Builders of aerial lifts, hoists and conveyors need a roller limit switch that tells the controls when a moving part reaches its end position. A cam on the machine pushes the roller aside, from either direction. One circuit must then open and a separate one close, however slowly the cam moves. Both must go back by themselves when the cam leaves. The first circuit stops the machine, so the cam must break it even if its contacts have welded.

The switch works outdoors, about 100 times a day for eight years. No earth wire reaches it. A fitter on a ladder wires it and must not lose parts. He must be able to face the arm's side of the switch in four directions and reset the arm's angle.

We make industrial control gear. In house or from regular suppliers we have die casting, stamping, machining, thermoset, thermoplastic and rubber moulding, springs, plating, painting, potting, welding, printing and assembly.

| Item | Target or limit |
|---|---|
| Yearly volume | 100,000 |
| Factory cost | 6 euros at most |
| Room, arm straight | 110 long, 35 wide, 55 mm off the machine |
| Mass | 90 g at most |
| Mounting (EN 50047) | Two M4 screws at 20 to 22 mm centres, heads to 8 mm |
| Existing cams | Roller 17 to 19 mm, at 24 to 28 mm radius |
| Cable | M20 x 1.5 entry; four wires, 0.75 to 2.5 mm² |
| Trip | 18 to 27° either way; reset within 15° of it |
| Swing | 65° or more each way |
| Force at roller | 5 N at most to trip; 0.5 N or more returning |
| Welded contacts | 10 N weld broken, 1.5 mm total gap by 50° |
| Cam overrun | 80 N on the roller at the end of its swing |
| Each circuit | 10 A continuous; 3 A inductive at 240 V AC |
| Environment | IP67, -30 to +70 °C |
| Life | 300,000 operations |

**Design reasoning**

**What the cam and the weld ask for**

Three loads size the switch. In daily use the roller may take only 5 N to trip, so friction matters. If the stop circuit welds, the same movement must deliver 10 N at the contacts. If the cam overruns, 80 N at a 27 mm arm puts 80 x 27 = 2,160 N mm on the shaft and its stop.

**A housing that needs no earth**

A die-cast zinc housing is strong, but it needs an earth, and there is none. The body also holds about 16 cm³ of material, which in zinc would weigh over 100 g, more than the whole limit. I use flame-retardant PBT with 30 percent glass for body, cover, head and contact block. Moulding also gives hinge, screw holes and most bearings without machining, which the 6 euros needs.

**Stacking the contacts inside 35 mm**

The snap mechanism is 21.8 mm wide and the contact bridges are 19.4 mm long. Side by side they take 41 mm, too much. So rod and snap springs lie on the floor of the contact block, with the bridges above them and the terminals on top, facing the fitter. The body is 31 mm wide. The mounting slots pass through its nose, outside the sealed chamber.

**From a swinging arm to a straight push**

A cam milled on the shaft lies flat against a sprung plunger. Either way the arm turns, one edge of the flat pushes the plunger toward the contacts. A separate centring spring would add pieces; here the plunger's own spring squares the flat again.

The flat lies 1 mm past the shaft's centre. At 72° its edge still bears 2.4 mm off the axis; with the flat on the centre that would be 1.4 mm, and the return much weaker. The plunger travels 4.0 mm in all. The return spring (0.9 mm wire, 9 mm outside) gives about 13 N at rest and 24 N at full swing.

The plunger is acetal, for low friction. The cam pushes up to 3.4 mm off centre, so the stem's root is tapered up to 5 mm.

**A snap that ignores the cam's speed**

If the plunger moved the contacts directly, they would part at about an eighth of the roller's speed (3.4 / 27), and a creeping cam would hold an arc. Instead, two compressed springs lean between a push rod and a carrier. Their seats are 1.1 mm out of line at rest. After 1.1 mm of rod travel, at about 19°, the lean reverses and the carrier jumps 0.6 mm the other way. The rod must then come back to 0.5 mm, about 9°, before it resets. Play and flex should move these angles to about 24° and 12°.

Each snap spring pushes with about 5 N. At rest its lean of 1.1 in 6.0 mm leaves 0.9 N on each closed contact.

**Breaking a weld through solid pieces**

A single snapping spring blade has fewer pieces, but it bends, so pushing on it cannot guarantee a break. Here two prongs on the rod turn a rocker, and its toes push the closed bridge itself. Toes 3.8 mm long, turning from 20° to 45°, move it 3.8 x (sin 45° - sin 20°) = 1.39 mm. At 50° of lever swing the figure is 1.26 mm at each of two breaks. The other bridge is sprung in the carrier and gives way, so it does not block this extra travel.

**Ten amps and four wires**

Each circuit breaks at two points. The bridges are phosphor bronze and the terminals brass, both 1 mm thick. The narrowest metal is the rivet's 1.4 mm copper shank, 1.54 mm². The rivets carry only 0.3 mm of silver-nickel, which saves silver. Each terminal has an M3 screw and a clamp plate between two plastic walls. The block's lid lies 2.3 mm above the cable entry's axis, so the wires run straight over it.

**Arm, shaft and overrun**

The arm is glass-filled nylon with the roller's pin moulded in. At 80 N, 3.6 mm above its root, the cored 4.8 mm journal sees about 28 MPa. The arm is drawn onto a straight knurl by an M4 screw; with that screw out, it can be put back at another angle.

The shaft is free-cutting stainless steel. A 3 mm spring pin through it meets a flank in the head at 72° either way. At about 5.5 mm from the axis it presses with 2,160 / 5.5 = 390 N, so the flanks are rounded to cradle it. The pin also keeps the shaft in, under a bush welded into the head. A screwed bearing plate would need screws and a seal of its own.

**Water out, fitter in**

O-rings seal shaft, head joint and plunger stem. A cover with four screws could drop, and so could the screws. This one snaps into a hinge bar and closes with one screw; a soft sponge gasket suits a cover held only at its ends.

The head's four screws stand on a 15.6 mm square, so it fits four ways. A clipped guide keeps plunger and spring in it when it is lifted off.

**Tools for 100,000 a year**

That volume pays for moulds and progressive dies.

- Most moulded walls have 0.5° of draft, and thick places are cored. The body's mould needs slides for both ends and, from the sides, for the two hinge holes; its cable thread is tapped afterwards.
- The bush is reamed, as it runs on the shaft and seals.
- The shaft is turned, knurled and tapped from bar; then the cam is milled and the pin hole drilled.
- Bridges, terminals and clamp plates are stamped. The gasket is die-cut and the springs are coiled with closed ends.
- Screws, washers, O-rings, spring pin, retaining clip and contact rivets are bought.

**Order of assembly**

1. Press the terminals into the lid and stake all rivets. Load both bridges and the contact spring into the carrier.
2. Lay rod, rod spring, carrier and rocker in the case and press the lid on. Fit the snap springs through windows in the floor, then the clamps. Screw the block into the body.
3. Press the pin into the shaft, add its O-ring, grease it and drop it into the head. Weld the bush over it. Add plunger, spring and guide.
4. Fit the two remaining O-rings and the head, then the arm with its roller, and the cover. Test every switch.

**Check against the brief**

Two changes called for below are not yet in the model: its cover, head, arm and terminal screws are not captive, and its trip is not centred.

- Room: met, 99.7 x 31 x 47.6 mm. Mass: met, about 75 g.
- Mounting: met; the slots pass 20 to 22 mm centres and 8 mm heads clear the 11.8 mm tongue between them (20 - 8 = 12 mm), but 9 mm washers do not fit.
- Cams: met, a 17.5 mm roller at 27 mm. Cable entry and resettable arm: met. Four wires: 2.5 mm² solid, 1.8 mm thick, fits the (7.1 - 3) / 2 = 2.05 mm beside a terminal's screw; stranded wire can be thicker and must be tried.
- Four head positions: met, but unless the arm's side faces away from the machine, the head must overhang the machine's edge, or the arm cannot swing fully both ways; the buyer must be asked whether his machines allow this.
- Losing no parts: missed. The cover stays on, but its screw comes right out and can drop. So can the head's four screws and the arm's screw and washers when head or arm is reset, and the four terminal screws, with clamps and washers, during wiring. All ten must be made captive before release, so that they stay in cover, head, arm and terminals when undone. Room for them to back out has to be worked out, and such screws cost more.
- Trip: missed by an estimated 3 switches in 100. If moulded sizes scatter by 0.1 mm, trip spreads over 19 to 29°; the final test sorts these out, but before release the snap springs' 1.1 mm offset must shrink by about 0.1 mm, to centre trip near 22°, and its sizes be held closer. Reset: to be tested, about 12° below trip.
- Swing: met, 72°.
- Force: to be tested. I estimate 4.3 N to trip and 4.7 N later in the swing, and this needs grease. Return is about 0.9 N. With a tight seal and poor grease, a 25 mm arm would take 5.1 N to trip, which misses the limit, and return with 0.7 N. The arm is therefore 27 mm long, which cams and room allow: 5.1 x 25 / 27 = 4.7 N and 0.7 x 25 / 27 = 0.65 N. That is still close, so the test must include the tightest seals and poor grease.
- Welded contacts: to be tested. With play, I expect 2 x 0.9 mm at 50°. Breaking the weld takes about 7.4 N at the roller; were the contacts blocked solid, the stem could yield from about 16 N.
- Overrun: to be tested. The pin will probably bed a fraction of a degree into its flank.
- 10 A and 3 A inductive: to be tested for heating and contact wear, also with a creeping cam, as contact force fades just before the jump.
- No earth: the housing is plastic, but double insulation at 240 V is not shown; creepage and clearance must be worked out, then tested at high voltage.
- IP67 and temperature: to be tested. The O-rings are squeezed by about 20 percent, the sponge by 34.
- Life: to be tested; the steel cam edge, R0.5, rubs on plain acetal.
- Cost: not costed; this must be done, captive screws included, before the moulds are ordered. Moulded bearings, thin silver, the snap hinge and one spring for two jobs serve it.

design.py (build123d, millimetres) builds the pieces and their assembly, and ends with product, the parts list, where each made piece names the folder of its shop programs. Its other words: bodies: what moves as one, the first standing still; joins: how the copies of a body hold; joints: a tree, each at 0 in the pose drawn; flexible: thin and springy; stops: copies that meet at the end of a range; followers: pushed along until they touch; springs: their two ends; order: each copy with the way it comes from, and how far; show: about six seconds of the product at work; stands: false if it is held, hung or bolted down; mounted: what a wall, door or bench holds; set: formed after fitting; part_of: the larger machine; yearly: how many are made in a year; spec: the ratings, loads, sizes and flows of such a product; turn: leaves its place by turning. Part 1 of 2:

FILE: design.py
"""Roller lever limit switch: one NC and one NO circuit, snap action with forced opening."""
from math import atan2, cos, degrees, hypot, radians, sin, sqrt, tan

from build123d import *


DRAFT, PLAY, GRIP, EDGE_R = 0.5, 0.2, 0.08, 0.5
LEAN = tan(radians(DRAFT))
CUT = Mode.SUBTRACT
ON_BASE = (Align.CENTER, Align.CENTER, Align.MIN)

# Body and cover; x runs from the cable end
BODY_L, BODY_W, SEAM_Z, SHOULDER_Z, AXIS_Z = 55, 31, 25, 21.4, 11
PAD_X, PAD_H = 43.5, 0.7
NOTCH_X, NOTCH_R, TONGUE_X, TONGUE_W = 42.7, 4, 53.5, 11.8
MOUNT_X, MOUNT_PITCH, MOUNT_D = 47, 21, 4.2  # EN 50047: two M4 screws at 20 to 22 centres, with heads and washers to 8 across
DOWEL_PITCH, DOWEL_Z, DOWEL_D, DOWEL_DEPTH = 25, 10.5, 3, 4.5
ENTRY_D, ENTRY_PITCH, ENTRY_Z = 20, 1.5, 13.5  # M20 x 1.5 cable entry
CHAMBER_X, CHAMBER_W, FLOOR_Z, CORNER_R = (7.3, 40.5), 25.8, 2.7, 1.5
LIP_W, LIP_H, GROOVE_OUT, GASKET_W, GASKET_T = 1, 1.35, 1.3, 3.1, 2.5  # the lip squeezes the sponge by a third
COVER_H, COVER_T, COVER_SCREW_X, COVER_SEAT, COVER_SINK_D = 5, 2, 49.2, 3.6, 6.6
HINGE_X, HINGE_Z, BAR_R, BAR_W, EAR_R, EAR_TOP_X, LEDGE_Z = 2.6, 26.3, 2.4, 22.6, 2, 1.8, 18.7
STUB_D, STUB_L, STUB_FLATS, COVER_SWING, GASKET_RIB_H = 2.6, 2, 1.5, 180, 1.5
KEYHOLE_L, KEYHOLE_MOUTH, KEYHOLE_THROAT = 8, 1.8, 1.4
FOOT_X, FOOT_W, NOSE_CORE_X, NOSE_CORE_W = (2, 5), 20, (50.5, 53.5), 3.5
COVER_X = HINGE_X + BAR_R + PLAY
GASKET_IN = GROOVE_OUT - PLAY / 2 - GASKET_W

# Head; x runs from its joint face, z from the plunger's axis
HEAD_L, HEAD_W, HEAD_SEAT, HEAD_PITCH, RECESS_R, CROWN_R = 18.2, 20.8, 16, 15.6, 3.1, 1.2
SHAFT_X, BOSS_D, BOSS_TOP = 8.9, 17.4, 18.8
SCREW_D, SCREW_PILOT, SCREW_CLEAR, SCREW_HEAD = 2.5, 2.1, 2.8, (5, 2.1)
HEAD_SCREW_L, COVER_SCREW_L, PILOT_DEPTH, COVER_PILOT_DEPTH, SCREW_LEAD = 21, 9, 5.5, 6, 1.1
PASSAGE_D, BORE_FLOOR, CAM_ROOM, BLADE_WAY_W, HEAD_WALL = 8.4, -6.4, (6.4, 7.8), 12, 2
BUSH_D, BUSH_H, BORE_D = 14.6, 5, 8
SHEAR_GRIP, SHEAR_H, FLASH_WELL = 0.25, 1.5, 0.6  # the bush's shear band, which the weld melts into a well at the seat's mouth
STOP_D, STOP_L, STOP_BORE, STOP_REACH = 3, 10, 1.8, 6.8  # ISO 8752 spring pin
CORD, HEAD_SEAL_D, HEAD_SEAL_DEPTH, STEM_SEAL_D, STEM_SEAL_W = 1.5, 16.8, 1.15, 5.4, 2  # O-ring seats
SHAFT_RING, SHAFT_SEAL_D, SHAFT_SEAL_W, SHAFT_SEAL_Z = (6, 1), 6.4, 1.3, 16.6  # a thin cord drags little
BUSH_Z = BOSS_TOP - BUSH_H
STOP_Z = BUSH_Z - (STOP_D + PLAY) / 2

# Shaft, plunger and guide
SHAFT_D, SHAFT_FOOT, SHAFT_TOP, SHAFT_CHAMFER = 7.92, -5.9, 22.7, 0.3
FLAT, CAM_W, CAM_H, CAM_R, SWING = 1, 7.2, 4.5, 0.5, 72  # the flat lies past the centre and has round edges
KNURL_D, KNURL_L = 7.4, 3.5  # DIN 82 straight knurl of 1 mm pitch, whose crests rise to 7.9
TAP_D, TAP_PITCH, TAP_DRILL, TAP_DEPTH, DRILL_DEPTH = 4, 0.7, 3.3, 6.6, 7.8  # blind, so that no water gets past the seal
GUIDE_D, GUIDE_BORE, GUIDE_X, GUIDE_FLOOR, SOCKET_DEPTH = 13, 10.4, (-11, 3.7), 1.4, 4
CATCH_X, CATCH_L, CATCH_W, BARB = 2.5, 9.5, 3.6, 0.5
STEM_D, FLANGE_X, FLANGE_T, FLANGE_FLATS, BLADE = 3, 1.8, 1.3, 8.6, (9.2, 4)
ROOT_D, ROOT_L, ROOT_TAPER = 5, 8, 7.5  # the stem's root runs out short of the guide's floor at full swing

# Lever and roller; z runs from the hub's underside
LEVER_Z, LEVER_R, LEVER_H, HUB_D, TIP_D = 30.2, 27, 5.8, 15.8, 8.4
ARM_UNDER, TIP_UNDER, ARM_RIM, POCKET_DEPTH = (0.3, 2.3), 1, 1.3, 0.9
HUB_SINK_D, HUB_SEAT_D, HUB_SEAT = 13.4, 10.4, 4.7
PIN_D, PIN_TOP, THRUST_H = 3.2, 17.4, 0.6
JOURNAL_D, ROLLER_HUB_D, ROLLER_WEB, PIN_CORE_D, HUB_CORE_DEPTH = 5, 8.4, 2, 3.4, 1.8
ROLLER_D, ROLLER_W, ROLLER_SINK_D, ROLLER_HUB_H = 17.5, 7, 14.2, 6.5
RETAINER_D, RETAINER_T, RETAINER_CONE, RETAINER_BORE = 10.2, 0.25, (6, 0.9), 2.9
LEVER_SCREW, WASHER_BORE, WASHER_D, WASHER_T, LOCK_T = (TAP_D, 8, 7, 2.6), 4.3, 9, 0.8, 0.5
RETAINER_Z = LEVER_H + THRUST_H + ROLLER_HUB_H + 1.5 * PLAY
# The retainer's cone seats on the journal's shoulder, so it cannot pinch the roller.
JOURNAL_TOP = RETAINER_Z + RETAINER_CONE[1] * (RETAINER_CONE[0] - JOURNAL_D + PLAY) / (RETAINER_CONE[0] - RETAINER_BORE)

# Contact block; x runs from its middle, z from its floor. Rod and toggle lie below, the contacts above them.
BLOCK_X, CASE_L, CASE_W, WALL, RIB, LID_T = 27.2, 26, 25.2, 1.2, 1, 2
FIX_X, FIX_PITCH, FIX_HOLE, FIX_PILOT, FIX_DEPTH = 0.4, 21, 2.4, 1.8, 5.3
PILLAR_D, PILLAR_TOP, SLEEVE_D, WINDOW = 4.6, 3.7, 4, [(2, 2), (10, 2), (10, 9.3), (4.2, 9.3)]
BLOCK_SCREW, TERMINAL_SCREW, TERMINAL_LOCK = (2.2, 13, 4, 1.6), (3, 6, 5.6, 2.4), (3.2, 5.5, 0.45)
ROD_W, ROD_H, ROD_END, HEEL_X = 3.2, 4, 11.4, (10.2, 12.6)
FORK_X, FORK_W, PRONG_X, PRONG_W, PRONG_R = (1.3, 3.3), 7.4, -5.3, 1.8, 0.6
PRETRAVEL, STROKE = 1.1, 0.6  # with their play the contacts trip at 24 degrees and reset at 12
TOGGLE_X, RIDGE_W, RIDGE_H, PIP_D = 6.3, 3.2, 1.3, 3
CARRIER_W, SPINE_W, DECK_W, DECK_Z, BED_W, YOKE_X, YOKE_H = 21.8, 7, 9.4, 4.3, 3.2, (8, 10.1), 3.2
CARRIER_FOOT, CHEEK_X, BRACE_W, BRACE_Z = 0.8, 6.8, 3, 0.3
PIVOT_X, PIVOT_Z, PIVOT_D, ROCKER_HUB_D, ROCKER_END_R = -6.4, 4.8, 2, 2.4, 0.9
NOSE_L, TOE_L, TILT, ROCK = 2.5, 3.8, 20, 25  # the rocker forces each NC break 1.4 open
STRIP_T, BEND_R, BRIDGE_L, BRIDGE_H = 1, 0.8, 19.4, 4.4
CONTACT_Y, CONTACT_D, CONTACT_H = 7.5, 3, 0.5
RIVET_D, RIVET_HOLE, TAIL_D, TAIL_H = 1.4, 1.5, 2.1, 0.5
LEG_X, LEG_W, TERMINAL_W, TERMINAL_SCREW_X, TERMINAL_TAP, COLLAR_D, COLLAR_H = 5.2, 4.6, 7, 10.1, 3, 4, 1.1
CLAMP_L, CLAMP_W, CLAMP_T, CLAMP_HOLE, BARRIER_H = 5.8, 6.8, 0.8, 3.2, 4
CONTACT_Z = DECK_Z + RIB + BRIDGE_H / 2
CASE_TOP = CONTACT_Z + BRIDGE_H / 2 + PLAY
SPINE_TOP, TERMINAL_Z = CASE_TOP + LID_T - RIB - PLAY, CASE_TOP + LID_T + STRIP_T
NC_X, NO_X = 2 * CONTACT_H - LEG_X, LEG_X - 2 * CONTACT_H - STROKE
END_WALL_X, RAIL_PITCH = WALL + LEAN * CASE_TOP - CASE_L / 2, FORK_W + PLAY + WALL
PRONG_H = PIVOT_Z - NOSE_L * cos(radians(TILT + ROCK)) - ROCKER_END_R
FORCED = TOE_L * (sin(radians(TILT + ROCK)) - sin(radians(TILT)))
ROD_SEAT = Vector(TOGGLE_X + PRETRAVEL, ROD_W / 2 + RIDGE_H, ROD_H / 2)
CARRIER_SEAT = Vector(TOGGLE_X, CARRIER_W / 2 - CARRIER_FOOT - RIDGE_H, ROD_H / 2)
POCKET_X, STRIP_SLOT = (NC_X + STRIP_T + RIB, NO_X - STRIP_T), STRIP_T - GRIP / 2
CAM_EDGE = Vector(FLAT + CAM_R, CAM_W / 2 - CAM_R)
TRAVEL = CAM_EDGE.Y * sin(radians(SWING)) + CAM_EDGE.X * (1 - cos(radians(SWING)))

# Springs; the snap spring is too stout to buckle between its two rocking seats
RETURN_SPRING = dict(wire=0.9, outer=9, active_coils=4.5, free_length=16, fitted_length=FLANGE_X - GUIDE_X[0] - GUIDE_FLOOR)
ROD_SPRING = dict(wire=0.45, outer=3.6, active_coils=15, free_length=17, fitted_length=FORK_X[0] - END_WALL_X)
SNAP_SPRING = dict(wire=0.45, outer=4, active_coils=4.5, free_length=8.8, fitted_length=(CARRIER_SEAT - ROD_SEAT).length)
CONTACT_SPRING = dict(wire=0.35, outer=3, active_coils=4, free_length=6.6, fitted_length=POCKET_X[1] - POCKET_X[0])
ROD_SPRING_Z, BED_Z = ROD_SPRING["outer"] / 2, CONTACT_Z - CONTACT_SPRING["outer"] / 2


def level(z):
    return Plane.XY.offset(z)


def across(x, z=0):
    """A sketch plane square to the plunger's axis."""
    return Plane((x, 0, z), x_dir=(0, 1, 0), z_dir=(1, 0, 0))


def band(x0, x1, width, r=0, pitch=0, mode=Mode.ADD):
    """A rectangle from x0 to x1 on the centre line, or a pair of them a pitch apart."""
    with Locations([((x0 + x1) / 2, y) for y in {-pitch / 2, pitch / 2}]):
        return RectangleRounded(x1 - x0, width, r, mode=mode) if r else Rectangle(x1 - x0, width, mode=mode)


def chamber(grow=0, mode=Mode.ADD):
    """The outline of the contact chamber, which lip, groove and gasket follow."""
    band(CHAMBER_X[0] - grow, CHAMBER_X[1] + grow, CHAMBER_W + 2 * grow, max(CORNER_R + grow, 1), mode=mode)


def shoulders(mode=Mode.ADD):
    band(NOTCH_X, NOTCH_X + BODY_W, BODY_W, NOTCH_R, TONGUE_W + BODY_W, mode)


def tongue_pocket():
    band(NOTCH_X, COVER_SCREW_X - SCREW_CLEAR, TONGUE_W - 3, 1)


def edges_at(piece, height, axis=Axis.Z):
    return piece.edges().filter_by_position(axis, height - 0.001, height + 0.001)


def pair(x, pitch):
    return Locations((x, -pitch / 2), (x, pitch / 2))


def on_side(point, side):
    return Vector(point.X, side * point.Y, point.Z)


def link(r0, end, r1):
    """A tapered arm from a circle at the origin to a smaller one at its end."""
    length = hypot(*end)
    s = (r0 - r1) / length
    c = sqrt(1 - s * s)
    with BuildSketch() as arm:
        with BuildLine():
            big = ThreePointArc((r0 * s, r0 * c), (-r0, 0), (r0 * s, -r0 * c))
            small = ThreePointArc((length + r1 * s, -r1 * c), (length + r1, 0), (length + r1 * s, r1 * c))
            Line(big @ 1, small @ 0)
            Line(small @ 1, big @ 0)
        make_face()
    add(arm.sketch, rotation=degrees(atan2(end[1], end[0])))


def ring_groove(inner_d, outer_d, mouth, floor, x=0):
    """A drafted ring pocket about an upright axis."""
    lean = 2 * LEAN * abs(mouth - floor)
    with BuildSketch(Plane.XZ.shift_origin((x, 0, 0))) as section:
        Polygon((inner_d / 2, mouth), (inner_d / 2 + lean, floor), (outer_d / 2 - lean, floor), (outer_d / 2, mouth), align=None)
        fillet([v for v in section.vertices() if abs(v.Y - floor) < PLAY], EDGE_R)
    revolve(section.sketch, Axis((x, 0, 0), (0, 0, 1)), mode=CUT)


def pillars(d, width):
    """Round each block screw, and from there out into the side walls."""
    with pair(FIX_X, FIX_PITCH + d):
        SlotCenterToCenter(d, d, rotation=90)
    Rectangle(CASE_L, width, mode=Mode.INTERSECT)


def at_terminals(x):
    return GridLocations(2 * x, 2 * CONTACT_Y, 2, 2)


def spring_seat():
    """A ridge on which a snap spring rocks, with a ball that fills its end coil at any lean; it faces +y."""
    with BuildPart() as seat:
        with BuildSketch():
            Polygon((-RIDGE_W / 2, -RIDGE_H), (RIDGE_W / 2, -RIDGE_H), (0, 0), align=None)
        extrude(amount=ROD_H / 2, both=True)
        Sphere(PIP_D / 2, -70, 40, rotation=(-90, 0, 0), align=None)
    return seat.part


def make_body(entry_d=ENTRY_D, entry_draft=0):
    with BuildPart() as body:
        with BuildSketch(across(0, SEAM_Z / 2)):
            Trapezoid(BODY_W, SEAM_Z, 90 - DRAFT, rotation=180)
        extrude(amount=BODY_L)
        fillet([e for e in body.edges() if abs(e.center().Z - SEAM_Z / 2) < 1], EDGE_R)
        with BuildSketch(level(SEAM_Z)):
            shoulders()
            band(TONGUE_X, BODY_L + 1, BODY_W)
        extrude(amount=SHOULDER_Z - SEAM_Z, taper=DRAFT, mode=CUT)
        with BuildSketch():  # the underside stands on a pad and a foot
            band(-1, BODY_L, BODY_W + 2)
            band(PAD_X, BODY_L + 10, BODY_W, NOTCH_R, mode=CUT)
            band(*FOOT_X, FOOT_W, 1, mode=CUT)
        extrude(amount=PAD_H, mode=CUT)

        # Hinge bar, with room for the cover's ears and keyholes whose upper lips spring over its stubs
        with BuildSketch(Plane.XZ), Locations((HINGE_X, HINGE_Z)):
            Circle(BAR_R)
            Rectangle(2 * BAR_R, BAR_R, align=(Align.CENTER, Align.MAX))
        extrude(amount=BAR_W / 2, both=True)
        with BuildSketch(Plane.XZ.offset(BAR_W / 2)):
            with BuildLine():
                edge = Polyline((COVER_X, SEAM_Z), (-1, SEAM_Z), (-1, LEDGE_Z), (EAR_TOP_X, LEDGE_Z))
                RadiusArc(edge @ 1, edge @ 0, -14)
            make_face()
        relief = extrude(amount=BODY_W / 2, mode=CUT)
        mirror(relief, Plane.XZ, mode=CUT)
        with BuildSketch(Plane.XZ.offset(BAR_W / 2), Plane.XZ.offset(KEYHOLE_L - BAR_W / 2)), Locations((HINGE_X, HINGE_Z)):
            Circle((STUB_D + PLAY) / 2)
            funnel = [(-BAR_R, KEYHOLE_MOUTH / 2), (-STUB_D / 2, KEYHOLE_THROAT / 2), (0, KEYHOLE_THROAT / 2)]
            Polygon(*[(x, -z) for x, z in funnel], *funnel[::-1], align=None)
        extrude(amount=-KEYHOLE_L, mode=CUT)

        # Chamber, sealing lip, and the pillars that locate the contact block
        with BuildSketch(level(SEAM_Z)):
            chamber(LIP_W)
        extrude(amount=LIP_H, taper=DRAFT)
        with BuildSketch(level(SEAM_Z + LIP_H)):
            chamber()
        extrude(amount=FLOOR_Z - SEAM_Z - LIP_H, taper=DRAFT, mode=CUT)
        fillet(edges_at(body, FLOOR_Z), 2 * EDGE_R)
        with BuildSketch(Plane((BLOCK_X, 0, FLOOR_Z))):
            pillars(PILLAR_D, CHAMBER_W + 1)
        extrude(amount=WALL + PILLAR_TOP, taper=DRAFT)
        with BuildSketch(level(FLOOR_Z + WALL + PILLAR_TOP)), pair(BLOCK_X + FIX_X, FIX_PITCH):
            Circle(FIX_PILOT / 2)
        extrude(amount=-FIX_DEPTH, mode=CUT)
        with BuildSketch(across(0, ENTRY_Z)):
            Circle(entry_d / 2)
        extrude(amount=CHAMBER_X[0] + 1, taper=entry_draft, mode=CUT)

        # Stepped bore for the head seal, the guide, the stem seal and the stem
        for d, depth, taper in ((HEAD_SEAL_D, HEAD_SEAL_DEPTH, 0), (GUIDE_D + PLAY, -GUIDE_X[0], DRAFT),
                                (STEM_SEAL_D, STEM_SEAL_W - GUIDE_X[0], 0), (STEM_D + PLAY, BODY_L - CHAMBER_X[1] + 1, 0)):
            with BuildSketch(across(BODY_L, AXIS_Z)):
                Circle(d / 2)
            extrude(amount=-depth, taper=taper, mode=CUT)

        # Screw pilots, locating holes and mounting slots
        with BuildSketch(across(BODY_L, AXIS_Z)), GridLocations(HEAD_PITCH, HEAD_PITCH, 2, 2):
            Circle(SCREW_PILOT / 2)
        extrude(amount=-PILOT_DEPTH, mode=CUT)
        with BuildSketch(level(SEAM_Z)), Locations((COVER_SCREW_X, 0)):
            Circle(SCREW_PILOT / 2)
        extrude(amount=-COVER_PILOT_DEPTH, mode=CUT)
        with BuildSketch(across(BODY_L, DOWEL_Z)), GridLocations(DOWEL_PITCH, 0, 2, 1):
            Circle(DOWEL_D / 2)
        extrude(amount=-DOWEL_DEPTH, mode=CUT)
        with BuildSketch(), pair(MOUNT_X, MOUNT_PITCH):
            SlotCenterToCenter(1, MOUNT_D + 2 * LEAN * SHOULDER_Z, rotation=90)
        extrude(amount=SHOULDER_Z, taper=DRAFT, mode=CUT)

        # Coring under the nose, in the tongue and beside the entry
        with BuildSketch():
            band(*NOSE_CORE_X, NOSE_CORE_W, 1, DOWEL_PITCH - 1)
        extrude(amount=DOWEL_Z - DOWEL_D, taper=DRAFT, mode=CUT)
        with BuildSketch(level(SEAM_Z)):
            tongue_pocket()
        extrude(amount=-PILOT_DEPTH, taper=DRAFT, mode=CUT)
        with BuildSketch(across(0)) as spandrels:
            with Locations((0, FLOOR_Z)):
                Rectangle(BODY_W - 3.6, LEDGE_Z - FLOOR_Z - 2, align=(Align.CENTER, Align.MIN))
            with Locations((0, ENTRY_Z)):
                Circle(ENTRY_D / 2 + 2.2, mode=CUT)
            fillet(spandrels.vertices(), 0.6)
        extrude(amount=CHAMBER_X[0] - 2.3, taper=DRAFT, mode=CUT)
    return body.part


def make_cover():
    pivot, ceiling = (HINGE_X, HINGE_Z - SEAM_Z), COVER_H - COVER_T
    with BuildPart() as cover:
        with BuildSketch(level(-1)) as plan:
            band(-1, TONGUE_X, BODY_W)
            shoulders(CUT)
            fillet([v for v in plan.vertices() if abs(v.Y) > BODY_W / 2 - 1 or v.X > TONGUE_X - 1], 0.8)
        extrude(amount=COVER_H + 1, taper=2 * DRAFT)
        fillet(cover.edges().group_by(Axis.Z)[-1], 0.4)
        with BuildSketch(Plane.XZ):  # side view, with the round knuckles of the ears
            with BuildLine():
                knuckle = CenterArc(pivot, EAR_R, 165, 155)
                Polyline(knuckle @ 1, (COVER_X, 0), (BODY_L, 0), (BODY_L, COVER_H + 1), (EAR_TOP_X + 0.3, COVER_H + 1), knuckle @ 0)
            make_face()
        extrude(amount=BODY_W, both=True, mode=Mode.INTERSECT)
        with BuildSketch(level(COVER_H)):
            band(-2, COVER_X + COVER_H * LEAN / 2, BAR_W + 2 * PLAY + 0.1)
        extrude(amount=-COVER_H - 1, taper=DRAFT, mode=CUT)
        with BuildSketch(Plane.XZ.offset(BAR_W / 2 + PLAY), Plane.XZ.offset(-BAR_W / 2 - PLAY)), Locations(pivot):
            Circle(STUB_D / 2)
            Rectangle(STUB_FLATS, 2 * STUB_D, mode=Mode.INTERSECT)  # the flats snap through the keyholes with the cover upright
        extrude(amount=STUB_L, both=True)

        # Hollow underside; a rib makes the gasket's groove
        with BuildSketch():
            chamber(GROOVE_OUT)
        extrude(amount=ceiling, taper=DRAFT, mode=CUT)
        with BuildSketch(level(ceiling)):
            chamber(GASKET_IN - PLAY)
            chamber(GASKET_IN - PLAY - 1, CUT)
        extrude(amount=-GASKET_RIB_H)
        fillet(cover.faces().sort_by_distance((BLOCK_X, 0, 0))[0].edges(), EDGE_R)
        with BuildSketch():
            tongue_pocket()
        extrude(amount=1.9, taper=DRAFT, mode=CUT)
        with Locations((COVER_SCREW_X, 0, COVER_H)):
            CounterBoreHole(SCREW_CLEAR / 2, COVER_SINK_D / 2, COVER_H - COVER_SEAT)
    return cover.part


def make_gasket():
    with BuildPart() as gasket:
        with BuildSketch():
            chamber(GASKET_IN + GASKET_W)
            chamber(GASKET_IN, CUT)
        extrude(amount=GASKET_T)
    return gasket.part


def shaft_way():
    """The shaft's passage narrows to its foot bearing; a keyway beside it makes the ledges for the guide's barbs."""
    with BuildPart() as way:
        with BuildSketch(level(BUSH_Z)), Locations((SHAFT_X, 0)):
            Circle(PASSAGE_D / 2)
        extrude(amount=BORE_FLOOR - BUSH_Z, taper=DRAFT)
        with BuildSketch(level(BUSH_Z)):
            band(CATCH_X - 1.5 * PLAY, SHAFT_X, CATCH_W + 4 * PLAY, 2 * PLAY)
        extrude(amount=-BUSH_Z - GUIDE_D / 2 - 2 * BARB, taper=DRAFT)
    return way.part

def make_head():
    with BuildPart() as head:
        with BuildSketch(across(0)):
            RectangleRounded(HEAD_W, HEAD_W, EDGE_R + PLAY)
        extrude(amount=HEAD_L, taper=DRAFT)
        pitch = HEAD_PITCH + 2 * RECESS_R
        with BuildSketch(across(HEAD_L)), GridLocations(pitch, pitch, 2, 2):
            RectangleRounded(4 * RECESS_R, 4 * RECESS_R, RECESS_R - 0.5)
        extrude(amount=HEAD_SEAT - HEAD_L, taper=2, mode=CUT)
        end = head.faces().sort_by(Axis.X)[-1]
        fillet([e for e in end.edges() if min(abs(e.center().Y), abs(e.center().Z)) < 1], CROWN_R)
        with BuildSketch(level(HEAD_W / 2 - EDGE_R)), Locations((SHAFT_X, 0)):
            Circle(BOSS_D / 2)
        extrude(amount=BOSS_TOP - HEAD_W / 2 + EDGE_R, taper=DRAFT)
        fillet(head.edges().sort_by(Axis.Z)[-1], EDGE_R)

        # Seat of the bush; sealed in under it, the stop pin sweeps a fan and meets its flanks at full swing
        with BuildSketch(level(BOSS_TOP)), Locations((SHAFT_X, 0)):
            Circle(BUSH_D / 2)
        extrude(amount=-BUSH_H, taper=DRAFT, mode=CUT)
        with BuildSketch(level(BOSS_TOP)), Locations((SHAFT_X, 0)):  # well for the weld's flash
            Circle(BUSH_D / 2 + FLASH_WELL)
        extrude(amount=-2 * FLASH_WELL, taper=45, mode=CUT)
        with BuildSketch(Plane((SHAFT_X, 0, BUSH_Z))):
            apex = Vector(-STOP_D / 2 / sin(radians(SWING)), 0)
            Polygon(apex, *[apex + Vector(BUSH_D, 0).rotate(Axis.Z, a) for a in (-SWING, 0, SWING)], align=None)
            Circle((BUSH_D - PLAY) / 2, mode=Mode.INTERSECT)
        extrude(amount=-STOP_D - PLAY, taper=DRAFT, mode=CUT)
        fillet(edges_at(head, BUSH_Z - STOP_D - PLAY).filter_by(GeomType.LINE), (STOP_D + PLAY) / 2)  # the flanks cradle the pin
        add(shaft_way(), mode=CUT)

        # Socket for the guide, and room for the cam with a way that keeps the plunger's blade square to it
        with BuildSketch(across(0)):
            Circle((GUIDE_D + PLAY) / 2)
        extrude(amount=SOCKET_DEPTH, taper=DRAFT, mode=CUT)
        for size in (CAM_ROOM, (BLADE_WAY_W, BLADE[1] + PLAY)):
            with BuildSketch(across(SOCKET_DEPTH)):
                RectangleRounded(*size, EDGE_R)
            extrude(amount=HEAD_L - HEAD_WALL - SOCKET_DEPTH, taper=DRAFT, mode=CUT)
        with BuildSketch(across(0)), GridLocations(HEAD_PITCH, HEAD_PITCH, 2, 2):
            Circle(SCREW_CLEAR / 2 + 0.1)
        extrude(amount=HEAD_SEAT, taper=DRAFT, mode=CUT)
    return head.part


def make_bush(bore=BORE_D, bore_draft=0, shear_grip=0):
    """Upper bearing and seal seat of the shaft, welded ultrasonically into the boss over the stop pin."""
    with BuildPart() as bush:
        with BuildSketch(level(BUSH_H)):
            Circle(BUSH_D / 2)
        extrude(amount=-BUSH_H, taper=DRAFT)
        with BuildSketch(level(BUSH_H)):  # shear band
            Circle((BUSH_D + shear_grip) / 2)
        extrude(amount=-SHEAR_H, taper=DRAFT)
        with BuildSketch():
            Circle(bore / 2)
        extrude(amount=BUSH_H, taper=bore_draft, mode=CUT)
        with BuildSketch():  # lead-in for the O-ring
            Circle(BORE_D / 2 + 0.25)
        extrude(amount=2, taper=20, mode=CUT)
    return bush.part


def make_shaft():
    with BuildPart() as shaft:
        with BuildSketch(Plane.XZ):
            r, knurl, c = SHAFT_D / 2, KNURL_D / 2, SHAFT_CHAMFER
            Polygon((0, SHAFT_FOOT), (r - c, SHAFT_FOOT), (r, SHAFT_FOOT + c), (r, SHAFT_TOP - KNURL_L - c), (knurl, SHAFT_TOP - KNURL_L),
                    (knurl, SHAFT_TOP - c), (knurl - c, SHAFT_TOP), (0, SHAFT_TOP), align=None)
            with Locations((SHAFT_SEAL_D / 2, SHAFT_SEAL_Z)):
                Rectangle(r, SHAFT_SEAL_W, align=Align.MIN, mode=CUT)
        revolve()
        with Locations(across(0, STOP_Z)):
            Hole(STOP_D / 2)
        with BuildSketch(level(-CAM_H / 2)):  # the cam
            Circle(SHAFT_D)
            band(FLAT, 2 * SHAFT_D, CAM_W, CAM_R, mode=CUT)
        extrude(amount=CAM_H, mode=CUT)
        with Locations((0, 0, SHAFT_TOP)):
            CounterBoreHole(TAP_DRILL / 2, TAP_D / 2, TAP_DEPTH, DRILL_DEPTH)
    return shaft.part


def make_plunger():
    """Sprung against the cam flat, its blade centres the lever; its stem works the push rod."""
    with BuildPart() as plunger:
        with BuildSketch(across(FLANGE_X)):
            Circle(STEM_D / 2 + LEAN * (FLANGE_X - GUIDE_X[0]))
        extrude(amount=BLOCK_X + HEEL_X[1] - BODY_L - FLANGE_X, taper=DRAFT)
        chamfer(plunger.edges().sort_by(Axis.X)[0], 0.4)
        with BuildSketch(across(FLANGE_X)):
            Circle(GUIDE_BORE / 2 - PLAY)
            Rectangle(GUIDE_BORE, FLANGE_FLATS, mode=Mode.INTERSECT)  # room for the guide's catches to spring in
        extrude(amount=FLANGE_T)
        with BuildSketch(across(FLANGE_X)):  # centres the spring
            Circle(RETURN_SPRING["outer"] / 2 - RETURN_SPRING["wire"] - PLAY)
        extrude(amount=-1, taper=15)
        with BuildSketch(across(FLANGE_X)):  # the cam pushes off centre, so the stem's root is tapered against bending
            Circle(ROOT_D / 2)
        extrude(amount=-ROOT_L, taper=ROOT_TAPER)
        with BuildSketch(across(FLANGE_X + FLANGE_T)):
            RectangleRounded(*BLADE, EDGE_R)
        extrude(amount=SHAFT_X + FLAT - FLANGE_X - FLANGE_T, taper=DRAFT)
        chamfer(plunger.edges().group_by(Axis.X)[-1], PLAY)
    return plunger.part


def make_guide():
    """Clips into the head, so that plunger and spring stay there when the head is lifted off and turned."""
    with BuildPart() as guide:
        with BuildSketch(across(CATCH_X), mode=Mode.PRIVATE) as waist:
            Circle(GUIDE_D / 2)
        for end in GUIDE_X:
            extrude(waist.sketch, amount=end - CATCH_X, taper=DRAFT)
        with BuildSketch(across(CATCH_X)):  # two barbs
            Circle(GUIDE_D / 2 + BARB)
            Rectangle(CATCH_W - PLAY, 2 * GUIDE_D, mode=Mode.INTERSECT)
        extrude(amount=GUIDE_X[1] - CATCH_X, taper=25)
        with BuildSketch(across(GUIDE_X[1])), GridLocations(CATCH_W + WALL, 0, 2, 1):  # slits free their arms
            Rectangle(WALL, 2 * GUIDE_D)
        extrude(amount=CATCH_X - CATCH_L - GUIDE_X[1], taper=DRAFT, mode=CUT)
        with BuildSketch(across(GUIDE_X[1])):
            Circle(GUIDE_BORE / 2)
        extrude(amount=GUIDE_X[0] + GUIDE_FLOOR - GUIDE_X[1], taper=DRAFT, mode=CUT)
        fillet(edges_at(guide, GUIDE_X[0] + GUIDE_FLOOR, Axis.X), EDGE_R)
        with Locations(across(0)):
            Hole((STEM_D + 1.5 * PLAY) / 2)
    return guide.part


def make_lever():
    with BuildPart() as lever:
        with BuildSketch(level(LEVER_H)):
            link(HUB_D / 2, (LEVER_R, 0), TIP_D / 2)
        extrude(amount=-LEVER_H, taper=DRAFT)
        fillet(lever.edges().group_by(Axis.Z)[-1], 0.3)
        slope = (ARM_UNDER[1] - ARM_UNDER[0]) / LEVER_R
        split(bisect_by=Plane((0, 0, ARM_UNDER[0]), z_dir=(-slope, 0, 1)))
        for x, d, under in ((0, HUB_D, 0), (LEVER_R, TIP_D, TIP_UNDER)):
            with BuildSketch(level(LEVER_H - 2)), Locations((x, 0)):
                Circle(d / 2 - 0.1)
            extrude(amount=under + 2 - LEVER_H, taper=DRAFT)

        # Pocket in the arm; sunk screw seat with four cored arcs round it
        with BuildSketch(level(LEVER_H)) as pocket:
            link(HUB_D / 2 - ARM_RIM, (LEVER_R, 0), TIP_D / 2 - ARM_RIM)
            Circle(HUB_D / 2 + 0.8, mode=CUT)
            with Locations((LEVER_R, 0)):
                Circle(TIP_D / 2, mode=CUT)
            fillet(pocket.vertices(), 0.3)
        extrude(amount=-POCKET_DEPTH, mode=CUT)
        ring_groove(HUB_SEAT_D, HUB_SINK_D, HUB_SEAT, HUB_SEAT - HUB_CORE_DEPTH)
        with BuildSketch(level(1)), PolarLocations(HUB_SEAT_D / 2 + 0.7, 4):
            Rectangle(2.4, WALL)
        extrude(amount=HUB_SEAT - 1)
        with Locations((0, 0, LEVER_H)):
            CounterBoreHole(WASHER_BORE / 2, HUB_SINK_D / 2, LEVER_H - HUB_SEAT)
        with BuildSketch():  # held straight in a jig while its screw draws it on; the knurl cuts the teeth by which it is reset
            Circle((KNURL_D - GRIP) / 2)
        extrude(amount=KNURL_L, mode=CUT)

        # Roller pin: thrust collar, journal and a domed end for the retainer
        with Locations((LEVER_R, 0, LEVER_H)):
            Cylinder(TIP_D / 2 - 0.6, THRUST_H, align=ON_BASE)
            Cylinder((JOURNAL_D - PLAY) / 2, JOURNAL_TOP - LEVER_H, align=ON_BASE)
            Cylinder(PIN_D / 2, PIN_TOP - LEVER_H, align=ON_BASE)
        fillet(lever.edges().sort_by(Axis.Z)[-1], 1.3)
        with BuildSketch(level(TIP_UNDER)), Locations((LEVER_R, 0)):  # coring
            Circle(PIN_CORE_D / 2)
        extrude(amount=JOURNAL_TOP - TIP_UNDER - 2, taper=5, mode=CUT)
    return lever.part


def make_roller():
    with BuildPart() as roller:
        with BuildSketch(level(ROLLER_W / 2)):
            Circle(ROLLER_D / 2)
        extrude(amount=ROLLER_W / 2, both=True, taper=DRAFT)
        rims = roller.edges().filter_by(GeomType.CIRCLE).sort_by(Axis.Z)
        fillet([rims[0], rims[-1]], EDGE_R)
        ring_groove(ROLLER_HUB_D, ROLLER_SINK_D, ROLLER_HUB_H, (ROLLER_W + ROLLER_WEB) / 2)
        ring_groove(ROLLER_HUB_D, ROLLER_SINK_D, 0, (ROLLER_W - ROLLER_WEB) / 2)
        with Locations((0, 0, ROLLER_W)):
            CounterBoreHole(JOURNAL_D / 2, ROLLER_SINK_D / 2, ROLLER_W - ROLLER_HUB_H)
    return roller.part


def make_case():
    with BuildPart() as case:
        with BuildSketch(level(CASE_TOP)):
            RectangleRounded(CASE_L, CASE_W, CORNER_R)
        extrude(amount=-CASE_TOP - WALL, taper=DRAFT)
        chamfer(edges_at(case, -WALL), 0.8)
        with BuildSketch(level(CASE_TOP)):
            RectangleRounded(CASE_L - 2 * WALL, CASE_W - 2 * WALL, EDGE_R)
        extrude(amount=-CASE_TOP, taper=DRAFT, mode=CUT)
        with BuildSketch():  # the snap springs go in last, through two windows that the body's floor then closes
            Polygon(*WINDOW, align=None)
            mirror(about=Plane.XZ)
        extrude(amount=WALL, dir=(0, 0, -1), mode=CUT)
        with BuildSketch(level(CASE_TOP)):  # guides the rod's heel and lets the plunger's stem in
            band(ROD_END, CASE_L, ROD_W + 1.5 * PLAY)
        extrude(amount=ROD_H / 2 - PLAY - CASE_TOP, taper=DRAFT, mode=CUT)

        # Sockets for the body's pillars, and sleeves that insulate the block screws
        for d, top in ((PILLAR_D + 2 * RIB, PILLAR_TOP + RIB), (SLEEVE_D + PLAY, CASE_TOP)):
            with BuildSketch():
                pillars(d, CASE_W - WALL)
            extrude(amount=top, taper=DRAFT)
        with BuildSketch(level(-WALL)):
            pillars(PILLAR_D + PLAY / 2, BODY_W)
        extrude(amount=WALL + PILLAR_TOP, taper=DRAFT, mode=CUT)
        with pair(FIX_X, FIX_PITCH):
            Hole(FIX_HOLE / 2)

        # The rod slides between two rails and the carrier on them; their high ends are the rocker's bearings
        for x, top in ((FORK_X[0], DECK_Z), (NC_X - 1.5 * PLAY, PIVOT_Z + PIVOT_D / 2)):
            with BuildSketch():
                band(END_WALL_X - EDGE_R, x, WALL, pitch=RAIL_PITCH)
            extrude(amount=top, taper=DRAFT)
        with BuildSketch(Plane.XZ), Locations((PIVOT_X, PIVOT_Z + PIVOT_D / 2)):
            SlotCenterToCenter(PIVOT_D, PIVOT_D + PLAY, rotation=90)
        extrude(amount=RAIL_PITCH / 2 + WALL, both=True, mode=CUT)
    return case.part


def make_lid():
    """Carries the terminals. It is pressed into the case, and the block screws clamp both to the body."""
    top = CASE_TOP + LID_T
    with BuildPart() as lid:
        with BuildSketch(level(CASE_TOP)):
            RectangleRounded(CASE_L, CASE_W, CORNER_R)
        extrude(amount=LID_T)
        with BuildSketch(level(CASE_TOP)):  # four plugs grip the case and back the legs; the rivets' tails lock under them
            RectangleRounded(CASE_L - 2 * WALL + GRIP / 2, CASE_W - 2 * WALL + GRIP / 2, 2 * EDGE_R)
            Rectangle(2 * LEG_X, CASE_W, mode=CUT)
            Rectangle(CASE_L, RAIL_PITCH, mode=CUT)
        extrude(amount=CONTACT_Z + (TAIL_D + PLAY / 2) / 2 - CASE_TOP)
        with BuildSketch(level(CASE_TOP)):  # guide for the carrier's spine and the rod's heel
            band(NC_X - RIB - EDGE_R, CASE_L, SPINE_W + PLAY / 2)
        extrude(amount=LID_T - RIB, mode=CUT)

        # Fins shut the rocker's bearings, keep its toes from falling back, and keep rod spring and contact spring down
        fin_x = PIVOT_X - PLAY - WALL
        for x0, x1, width, pitch, z in ((fin_x, PIVOT_X + PIVOT_D / 2, WALL, RAIL_PITCH, PIVOT_Z + (PIVOT_D + PLAY) / 2),
                                        (fin_x, fin_x + WALL, RAIL_PITCH, 0, CONTACT_Z + EDGE_R),
                                        (END_WALL_X + PLAY, fin_x + PLAY / 2, WALL, 0, ROD_SPRING["outer"] + PLAY),
                                        (POCKET_X[0] + FORCED + EDGE_R, POCKET_X[1] - EDGE_R, WALL, 0, BED_Z + CONTACT_SPRING["outer"] + 2 * PLAY)):
            with BuildSketch(level(top - RIB)):
                band(x0, x1, width, pitch=pitch)
            extrude(amount=z + RIB - top, taper=DRAFT)

        # Each terminal is pressed through a slot and lies between two walls, which take the screw's torque and keep the strands in
        with BuildSketch(level(top)), at_terminals(LEG_X + STRIP_SLOT / 2):
            Rectangle(STRIP_SLOT, LEG_W - GRIP)
        extrude(amount=CONTACT_Z - top, mode=CUT)
        chamfer([e for e in edges_at(lid, top) if abs(abs(e.center().X) - LEG_X - STRIP_T) < GRIP], BEND_R)
        with BuildSketch(level(top)), at_terminals(TERMINAL_SCREW_X - EDGE_R), pair(0, TERMINAL_W + PLAY / 2 + RIB):
            Rectangle(CLAMP_L, RIB)
        extrude(amount=BARRIER_H, taper=DRAFT)
        with BuildSketch(level(top)):
            with at_terminals(TERMINAL_SCREW_X):  # grips the collar's sides
                RectangleRounded(COLLAR_D + PLAY, COLLAR_D - GRIP, RIB)
            with pair(FIX_X, FIX_PITCH):
                Circle(FIX_HOLE / 2)
        extrude(amount=CONTACT_Z - top, mode=CUT)
    return lid.part


def make_push_rod():
    """The plunger pushes its heel; its fork holds the rod spring and turns the rocker, whose noses then ride on the prongs."""
    with BuildPart() as rod:
        with BuildSketch():
            band(PRONG_X, FORK_X[0], PRONG_W, pitch=FORK_W - PRONG_W)
        extrude(amount=PRONG_H)
        fillet(edges_at(rod, PRONG_H).group_by(Axis.X)[0], PRONG_R)
        with BuildSketch():
            band(*FORK_X, FORK_W)
            band(FORK_X[1], ROD_END, ROD_W)
        extrude(amount=ROD_H)
        with BuildSketch(level(ROD_H / 2)):
            band(*HEEL_X, ROD_W)
        extrude(amount=SPINE_TOP - ROD_H / 2, taper=DRAFT)
        seat = add(Pos(ROD_SEAT) * spring_seat())
        mirror(seat, Plane.XZ)
    return rod.part


def make_carrier():
    """Rides over the push rod. The NC bridge is pressed into it; the NO bridge is sprung, and gives way to forced opening."""
    with BuildPart() as carrier:
        with BuildSketch(level(DECK_Z)):  # spine, forked round the rod's heel
            band(NC_X + STRIP_T / 2, YOKE_X[1], SPINE_W)
            band(NC_X - RIB, 0, BED_W)
            band(NO_X + RIB, CASE_L, ROD_W + 3 * PLAY, mode=CUT)
        extrude(amount=SPINE_TOP - DECK_Z, taper=DRAFT)
        with BuildSketch(level(SPINE_TOP)):  # slots for the bridges, pocket for the contact spring
            band(NC_X, NC_X + STRIP_SLOT, DECK_W)
            band(POCKET_X[1] + STROKE - FORCED - PLAY, NO_X, DECK_W)
            band(*POCKET_X, BED_W)
        extrude(amount=DECK_Z + RIB - SPINE_TOP, mode=CUT)
        for width, top in ((DECK_W, DECK_Z + RIB), (BED_W, BED_Z)):  # deck, and a bed that centres bridges and spring
            with BuildSketch(level(DECK_Z)):
                band(NC_X, NO_X + RIB, width)
            extrude(amount=top - DECK_Z)

        # A yoke with a foot at each end, which slides on the case's floor and seats a snap spring; cheeks and braces keep the feet from spreading
        with BuildSketch(level(DECK_Z)):
            band(*YOKE_X, CARRIER_W)
            band(CHEEK_X, YOKE_X[1], CARRIER_FOOT, pitch=CARRIER_W - CARRIER_FOOT)
            band(NO_X + RIB, YOKE_X[1], DECK_W)
            band(NO_X + RIB, YOKE_X[1], SPINE_W - RIB, mode=CUT)
        extrude(amount=YOKE_H)
        for x, width, z in ((TOGGLE_X - RIDGE_W / 2, CARRIER_FOOT, 0), (YOKE_X[1] - WALL, BRACE_W, BRACE_Z)):
            with BuildSketch(level(z)):
                band(x, YOKE_X[1], width, pitch=CARRIER_W - width)
            extrude(amount=DECK_Z - z)
        seat = add(Pos(CARRIER_SEAT) * Rot(Z=180) * spring_seat())
        mirror(seat, Plane.XZ)
    return carrier.part


def make_rocker():
    """Two see-saws on one axle: the rod pushes their noses, and their toes push the NC bridge itself open."""
    with BuildPart() as rocker:
        with BuildSketch(level(-FORK_W / 2), level(FORK_W / 2 - PRONG_W)):
            for end in (TOE_L, -NOSE_L):
                link(ROCKER_HUB_D / 2, (end, 0), ROCKER_END_R)
        extrude(amount=PRONG_W)
        Cylinder(PIVOT_D / 2, RAIL_PITCH + WALL - 2 * PLAY)
    return rocker.part


def make_bridge():
    with BuildPart() as bridge:
        with BuildSketch() as blank:
            Rectangle(BRIDGE_L, BRIDGE_H)
            with Locations((0, BED_Z - CONTACT_Z)):  # this notch straddles the carrier's bed
                Rectangle(BED_W + PLAY, BRIDGE_H, align=(Align.CENTER, Align.MAX), mode=CUT)
            fillet([v for v in blank.vertices() if abs(v.Y) > BRIDGE_H / 2 - 0.1], EDGE_R)
            with GridLocations(2 * CONTACT_Y, 0, 2, 1):
                Circle(RIVET_HOLE / 2, mode=CUT)
        extrude(amount=STRIP_T)
    return bridge.part


def make_terminal():
    """The origin is where the leg's contact face and the pad's top would meet."""
    screw, leg = TERMINAL_SCREW_X - LEG_X, TERMINAL_Z - CONTACT_Z + BRIDGE_H / 2
    with BuildPart() as terminal:
        with BuildSketch(Plane.XZ) as side:
            Polygon((0, 0), (0, -leg), (STRIP_T, -leg), (STRIP_T, -STRIP_T), (screw, -STRIP_T), (screw, 0), align=None)
            fillet(side.vertices().sort_by_distance((STRIP_T, -STRIP_T, 0))[0], BEND_R)
            fillet(side.vertices().sort_by_distance((0, 0, 0))[0], BEND_R + STRIP_T)
        extrude(amount=LEG_W / 2, both=True)
        with Locations((screw, 0, -STRIP_T)):
            Box(CLAMP_L, TERMINAL_W, STRIP_T, align=ON_BASE)
        with Locations((screw, 0, -STRIP_T - COLLAR_H)):  # a drawn collar gives four full threads
            Cylinder(COLLAR_D / 2, COLLAR_H, align=ON_BASE)
            Hole(TERMINAL_TAP / 2)
        with BuildSketch(across(0, CONTACT_Z - TERMINAL_Z)):
            Circle(RIVET_HOLE / 2)
        extrude(amount=STRIP_T, mode=CUT)
    return terminal.part

def make_contact():
    with BuildPart() as contact:
        Cylinder(CONTACT_D / 2, CONTACT_H, align=ON_BASE)
        fillet(contact.edges().sort_by(Axis.Z)[-1], CONTACT_H / 2)
        with Locations((0, 0, -STRIP_T)):
            Cylinder(RIVET_D / 2, STRIP_T, align=ON_BASE)
        with Locations((0, 0, -STRIP_T - TAIL_H)):
            Cylinder(TAIL_D / 2, TAIL_H, align=ON_BASE)
    return contact.part


def make_clamp_plate():
    with BuildPart() as plate:
        with BuildSketch():
            RectangleRounded(CLAMP_L, CLAMP_W, EDGE_R)
            Circle(CLAMP_HOLE / 2, mode=CUT)
        extrude(amount=CLAMP_T)
    return plate.part


def make_ring(bore, outer, height):
    with BuildPart() as ring:
        Cylinder(outer / 2, height, align=ON_BASE)
        Hole(bore / 2)
    return ring.part


def make_spring(coil):
    # Drawn as the tube that its coils fill
    return make_ring(coil["outer"] - 2 * coil["wire"], coil["outer"], coil["fitted_length"])


def make_o_ring(bore, cord=CORD):
    # Drawn round, not squeezed
    with BuildPart() as ring:
        Torus((bore + cord) / 2, cord / 2)
    return ring.part


def make_screw(d, length, head_d, head_h, slotted=False):
    with BuildPart() as screw:
        Cylinder(head_d / 2, head_h, align=ON_BASE)
        fillet(screw.edges().sort_by(Axis.Z)[-1], 0.65 * head_h)
        with Locations((0, 0, -length)):
            Cylinder(d / 2, length, align=ON_BASE)
        for angle in (0, 90):  # cross recess
            with BuildSketch(Plane.XZ.rotated((0, 0, angle))), Locations((0, 0.7 * head_h)):
                Trapezoid(0.65 * head_d, 0.7 * head_h, 55, rotation=180)
            extrude(amount=0.07 * head_d, both=True, mode=CUT)
        if slotted:
            with Locations((0, 0, head_h / 2)):
                Box(0.18 * head_d, head_d, head_h, align=ON_BASE, mode=CUT)
    return screw.part


def make_retainer():
    cone_d, rise = RETAINER_CONE
    under = [(RETAINER_BORE / 2, rise), (cone_d / 2, 0), (RETAINER_D / 2, 0)]
    with BuildPart() as retainer:
        with BuildSketch(Plane.XZ):
            Polygon(*under, *[(r, z + RETAINER_T) for r, z in under[::-1]], align=None)
        revolve()
        with PolarLocations(cone_d / 4, 6, start_angle=45):
            Box(cone_d / 2, 0.2, 4 * rise, mode=CUT)
    return retainer.part


SHAFT_AT = Vector(BODY_L + SHAFT_X, 0, AXIS_Z)
HEAD_AT, BLOCK_AT = Vector(BODY_L, 0, AXIS_Z), Vector(BLOCK_X, 0, FLOOR_Z + WALL)
SIDES = (1, -1)

if __name__ == "__main__":
    head, shaft, block = Pos(HEAD_AT), Pos(SHAFT_AT), Pos(BLOCK_AT)
    lever, along_x = Pos(SHAFT_AT.X, 0, LEVER_Z), Rot(Y=90)
    ends = (Rot(Z=180), Rot())  # the NC end, then the NO end
    terminals = [block * end * Pos(0, s * CONTACT_Y, TERMINAL_Z) for end in ends for s in SIDES]
    bridges = [block * end * across(x - STRIP_T, CONTACT_Z).location for end, x in zip(ends, (-NC_X, NO_X))]
    snaps = [block * Plane(on_side(ROD_SEAT, s), z_dir=on_side(CARRIER_SEAT - ROD_SEAT, s)).location for s in SIDES]
    terminal, contact, bridge, plate = make_terminal(), make_contact(), make_bridge(), make_clamp_plate()
    head_screw = make_screw(SCREW_D, HEAD_SCREW_L, *SCREW_HEAD, slotted=True)
    terminal_screw, block_screw = make_screw(*TERMINAL_SCREW), make_screw(*BLOCK_SCREW)
    assembly = Compound(children=[
        Pos() * make_body(),  # Body-1
        Pos(0, 0, SEAM_Z) * make_cover(),  # Cover-1
        Pos(0, 0, SEAM_Z + COVER_H - COVER_T - GASKET_T) * make_gasket(),  # Gasket-1
        Pos(COVER_SCREW_X, 0, SEAM_Z + COVER_SEAT) * make_screw(SCREW_D, COVER_SCREW_L, *SCREW_HEAD, slotted=True),  # Cover screw-1
        head * make_head(),  # Head-1
        *[head * along_x * Pos(0, 0, HEAD_SEAT) * p * head_screw for p in GridLocations(HEAD_PITCH, HEAD_PITCH, 2, 2)],  # Head screw
        head * Pos(-HEAD_SEAL_DEPTH / 2, 0) * along_x * make_o_ring(GUIDE_D),  # Head O-ring-1
        head * Pos(GUIDE_X[0] - STEM_SEAL_W / 2, 0) * along_x * make_o_ring(STEM_D),  # Stem O-ring-1
        head * make_guide(),  # Guide-1
        head * make_plunger(),  # Plunger-1
        head * Pos(GUIDE_X[0] + GUIDE_FLOOR, 0) * along_x * make_spring(RETURN_SPRING),  # Return spring-1
        shaft * make_shaft(),  # Shaft-1
        shaft * Pos(0, 0, SHAFT_SEAL_Z + SHAFT_SEAL_W / 2) * make_o_ring(*SHAFT_RING),  # Shaft O-ring-1
        shaft * Pos(STOP_REACH - STOP_L, 0, STOP_Z) * along_x * make_ring(STOP_BORE, STOP_D, STOP_L),  # Stop pin-1
        shaft * Pos(0, 0, BUSH_Z) * make_bush(),  # Bush-1
        lever * make_lever(),  # Lever-1
        lever * Pos(0, 0, HUB_SEAT) * make_ring(WASHER_BORE, WASHER_D, WASHER_T),  # Washer-1
        lever * Pos(0, 0, HUB_SEAT + WASHER_T) * make_ring(WASHER_BORE, WASHER_D, LOCK_T),  # Lock washer-1
        lever * Pos(0, 0, HUB_SEAT + WASHER_T + LOCK_T) * make_screw(*LEVER_SCREW, slotted=True),  # Lever screw-1
        lever * Pos(LEVER_R, 0, LEVER_H + THRUST_H + PLAY / 2) * make_roller(),  # Roller-1
        lever * Pos(LEVER_R, 0, RETAINER_Z) * make_retainer(),  # Retainer-1
        block * make_case(),  # Block case-1
        block * make_lid(),  # Block lid-1
        *[block * Pos(FIX_X, s * FIX_PITCH / 2, CASE_TOP + LID_T) * block_screw for s in SIDES],  # Block screw
        block * make_push_rod(),  # Push rod-1
        block * Pos(END_WALL_X, 0, ROD_SPRING_Z) * along_x * make_spring(ROD_SPRING),  # Rod spring-1
        block * make_carrier(),  # Carrier-1
        block * Pos(POCKET_X[0], 0, CONTACT_Z) * along_x * make_spring(CONTACT_SPRING),  # Contact spring-1
        *[place * make_spring(SNAP_SPRING) for place in snaps],  # Snap spring
        block * Pos(PIVOT_X, 0, PIVOT_Z) * Rot(X=90) * Rot(Z=90 - TILT) * make_rocker(),  # Rocker-1
        *[place * bridge for place in bridges],  # Bridge
        *[place * Pos(LEG_X, 0) * terminal for place in terminals],  # Terminal
        *[place * Pos(LEG_X, 0, CONTACT_Z - TERMINAL_Z) * Rot(Y=-90) * contact for place in terminals],  # Contact
        *[place * Pos(s * CONTACT_Y, 0, STRIP_T) * contact for place in bridges for s in SIDES],  # Contact
        *[place * Pos(TERMINAL_SCREW_X, 0) * plate for place in terminals],  # Clamp plate
        *[place * Pos(TERMINAL_SCREW_X, 0, CLAMP_T) * make_ring(*TERMINAL_LOCK) for place in terminals],  # Terminal washer
        *[place * Pos(TERMINAL_SCREW_X, 0, CLAMP_T + TERMINAL_LOCK[2]) * terminal_screw for place in terminals],  # Terminal screw
    ])


def made(name, material, finish, **more):
    return {name: {"folder": name.lower().replace(" ", "_"), "material": material, "finish": finish, **more}}


def bought_screw(kind, d, length, pitch):
    thread = {"male": True, "d": d, "pitch": pitch, "from": [0, 0, 0], "to": [0, 0, -length]}
    return {"bought": f"{kind} pan head screw {d} x {length}", "material": "steel", "finish": "nickel", "threads": [thread]}


def copies(name, first, last):
    return [f"{name}-{k}" for k in range(first, last + 1)]


def put(names, way=None, travel=30):
    return {"put": names if isinstance(names, list) else [names], **({"from": way, "travel": travel} if way else {})}


def joint(name, kind, at, axis, on="frame", **more):
    return {"name": name, "type": kind, "on": on, "moves": name, "at": at, "axis": axis, **more}


PBT, BLACK = "PBT-GF30 V0", "#2b2b2e plastic"
UP, DOWN, FRONT, BACK = [0, 0, 1], [0, 0, -1], [1, 0, 0], [-1, 0, 0]
HINGE = {"at": [HINGE_X, 0, HINGE_Z], "axis": [0, -1, 0]}
UNSCREWED = 9 * 360
product = {
    "name": "Roller lever limit switch",
    "yearly": 100000,
    "pieces": {
        **made("Body", PBT, BLACK), **made("Cover", PBT, BLACK), **made("Head", PBT, BLACK), **made("Guide", PBT, BLACK),
        **made("Gasket", "foam", "black rubber"),  # self-adhesive closed-cell nitrile sponge
        **made("Shaft", "stainless steel 303", "stainless steel"),
        **made("Plunger", "acetal (POM)", "white plastic"),
        **made("Lever", "PA6-GF30", BLACK), **made("Bush", PBT, BLACK),
        **made("Roller", "acetal (POM)", "#353537 plastic"),
        **made("Block case", PBT, BLACK), **made("Block lid", PBT, "white plastic"),
        **made("Push rod", PBT, "red plastic"), **made("Carrier", PBT, "white plastic"), **made("Rocker", PBT, "white plastic"),
        **made("Bridge", "phosphor bronze", "bronze"),
        **made("Terminal", "brass C260", "brass"),
        **made("Clamp plate", "steel DC01", "zinc steel"),
        **made("Return spring", "spring steel", "steel"), **made("Rod spring", "spring steel", "steel"),
        **made("Snap spring", "stainless spring steel 301", "stainless steel"),
        **made("Contact spring", "stainless spring steel 301", "stainless steel"),
        "Contact": {"bought": "bimetal contact rivet 3 x 0.5, shank 1.4, 0.3 of AgNi10 on copper", "material": "copper", "finish": "silver", "set": True},
        "Cover screw": bought_screw("thread-forming combi", SCREW_D, COVER_SCREW_L, -SCREW_LEAD),
        "Head screw": bought_screw("thread-forming combi", SCREW_D, HEAD_SCREW_L, -SCREW_LEAD),
        "Block screw": bought_screw("thread-forming", *BLOCK_SCREW[:2], -1),
        "Terminal washer": {"bought": "ribbed conical lock washer 3.2 x 5.5 x 0.45", "material": "spring steel", "finish": "zinc steel"},  # drawn flat
        "Terminal screw": {"bought": "ISO7045 M3x6"},
        "Lever screw": bought_screw("metric combi", *LEVER_SCREW[:2], TAP_PITCH),
        "Washer": {"bought": "ISO7089 M4", "finish": "nickel"},
        "Lock washer": {"bought": "DIN137 M4", "finish": "nickel"},  # a wave washer, drawn pressed flat
        "Stop pin": {"bought": "spring pin ISO 8752 3 x 10", "material": "spring steel", "finish": "blackened steel"},  # drawn without its slit
        "Retainer": {"bought": "push-on retaining clip for a 3.2 mm pin", "material": "stainless spring steel 301", "finish": "stainless steel", "flexible": True},
        "Head O-ring": {"bought": "ORING 13x1.5", "material": "rubber NBR"},
        "Shaft O-ring": {"bought": "ORING 6x1", "material": "rubber NBR"},
        "Stem O-ring": {"bought": "ORING 3x1.5", "material": "rubber NBR"},
    },
    "bodies": {
        "frame": ["Body-1"],
        "lever": ["Shaft-1", "Shaft O-ring-1", "Stop pin-1", "Lever-1", "Washer-1", "Lock washer-1", "Lever screw-1", "Retainer-1"],
        "roller": ["Roller-1"], "plunger": ["Plunger-1"], "rod": ["Push rod-1"], "rocker": ["Rocker-1"],
        "carrier": ["Carrier-1", "Bridge-1", *copies("Contact", 5, 6), "Contact spring-1"], "NO bridge": ["Bridge-2", *copies("Contact", 7, 8)],
        "cover": ["Cover-1", "Gasket-1"], "cover screw": ["Cover screw-1"],
    },
    "joins": [
        ["Gasket-1", "Cover-1", "glue"], ["Retainer-1", "Lever-1", "clamp"], ["Guide-1", "Head-1", "snap"],
        ["Bush-1", "Head-1", "weld"],  # an ultrasonic shear joint, drawn as welded
        ["Stop pin-1", "Shaft-1", "press"], ["Lever-1", "Shaft-1", "press"], ["Block lid-1", "Block case-1", "press"], ["Bridge-1", "Carrier-1", "press"],
        *[[terminal, "Block lid-1", "press"] for terminal in copies("Terminal", 1, 4)],
        # Staking also swells each shank to fill its hole; only the tail is drawn spread
        *[[f"Contact-{k}", f"Terminal-{k}", "stake"] for k in range(1, 5)],
        *[[f"Contact-{k + 5}", f"Bridge-{k // 2 + 1}", "stake"] for k in range(4)],
    ],
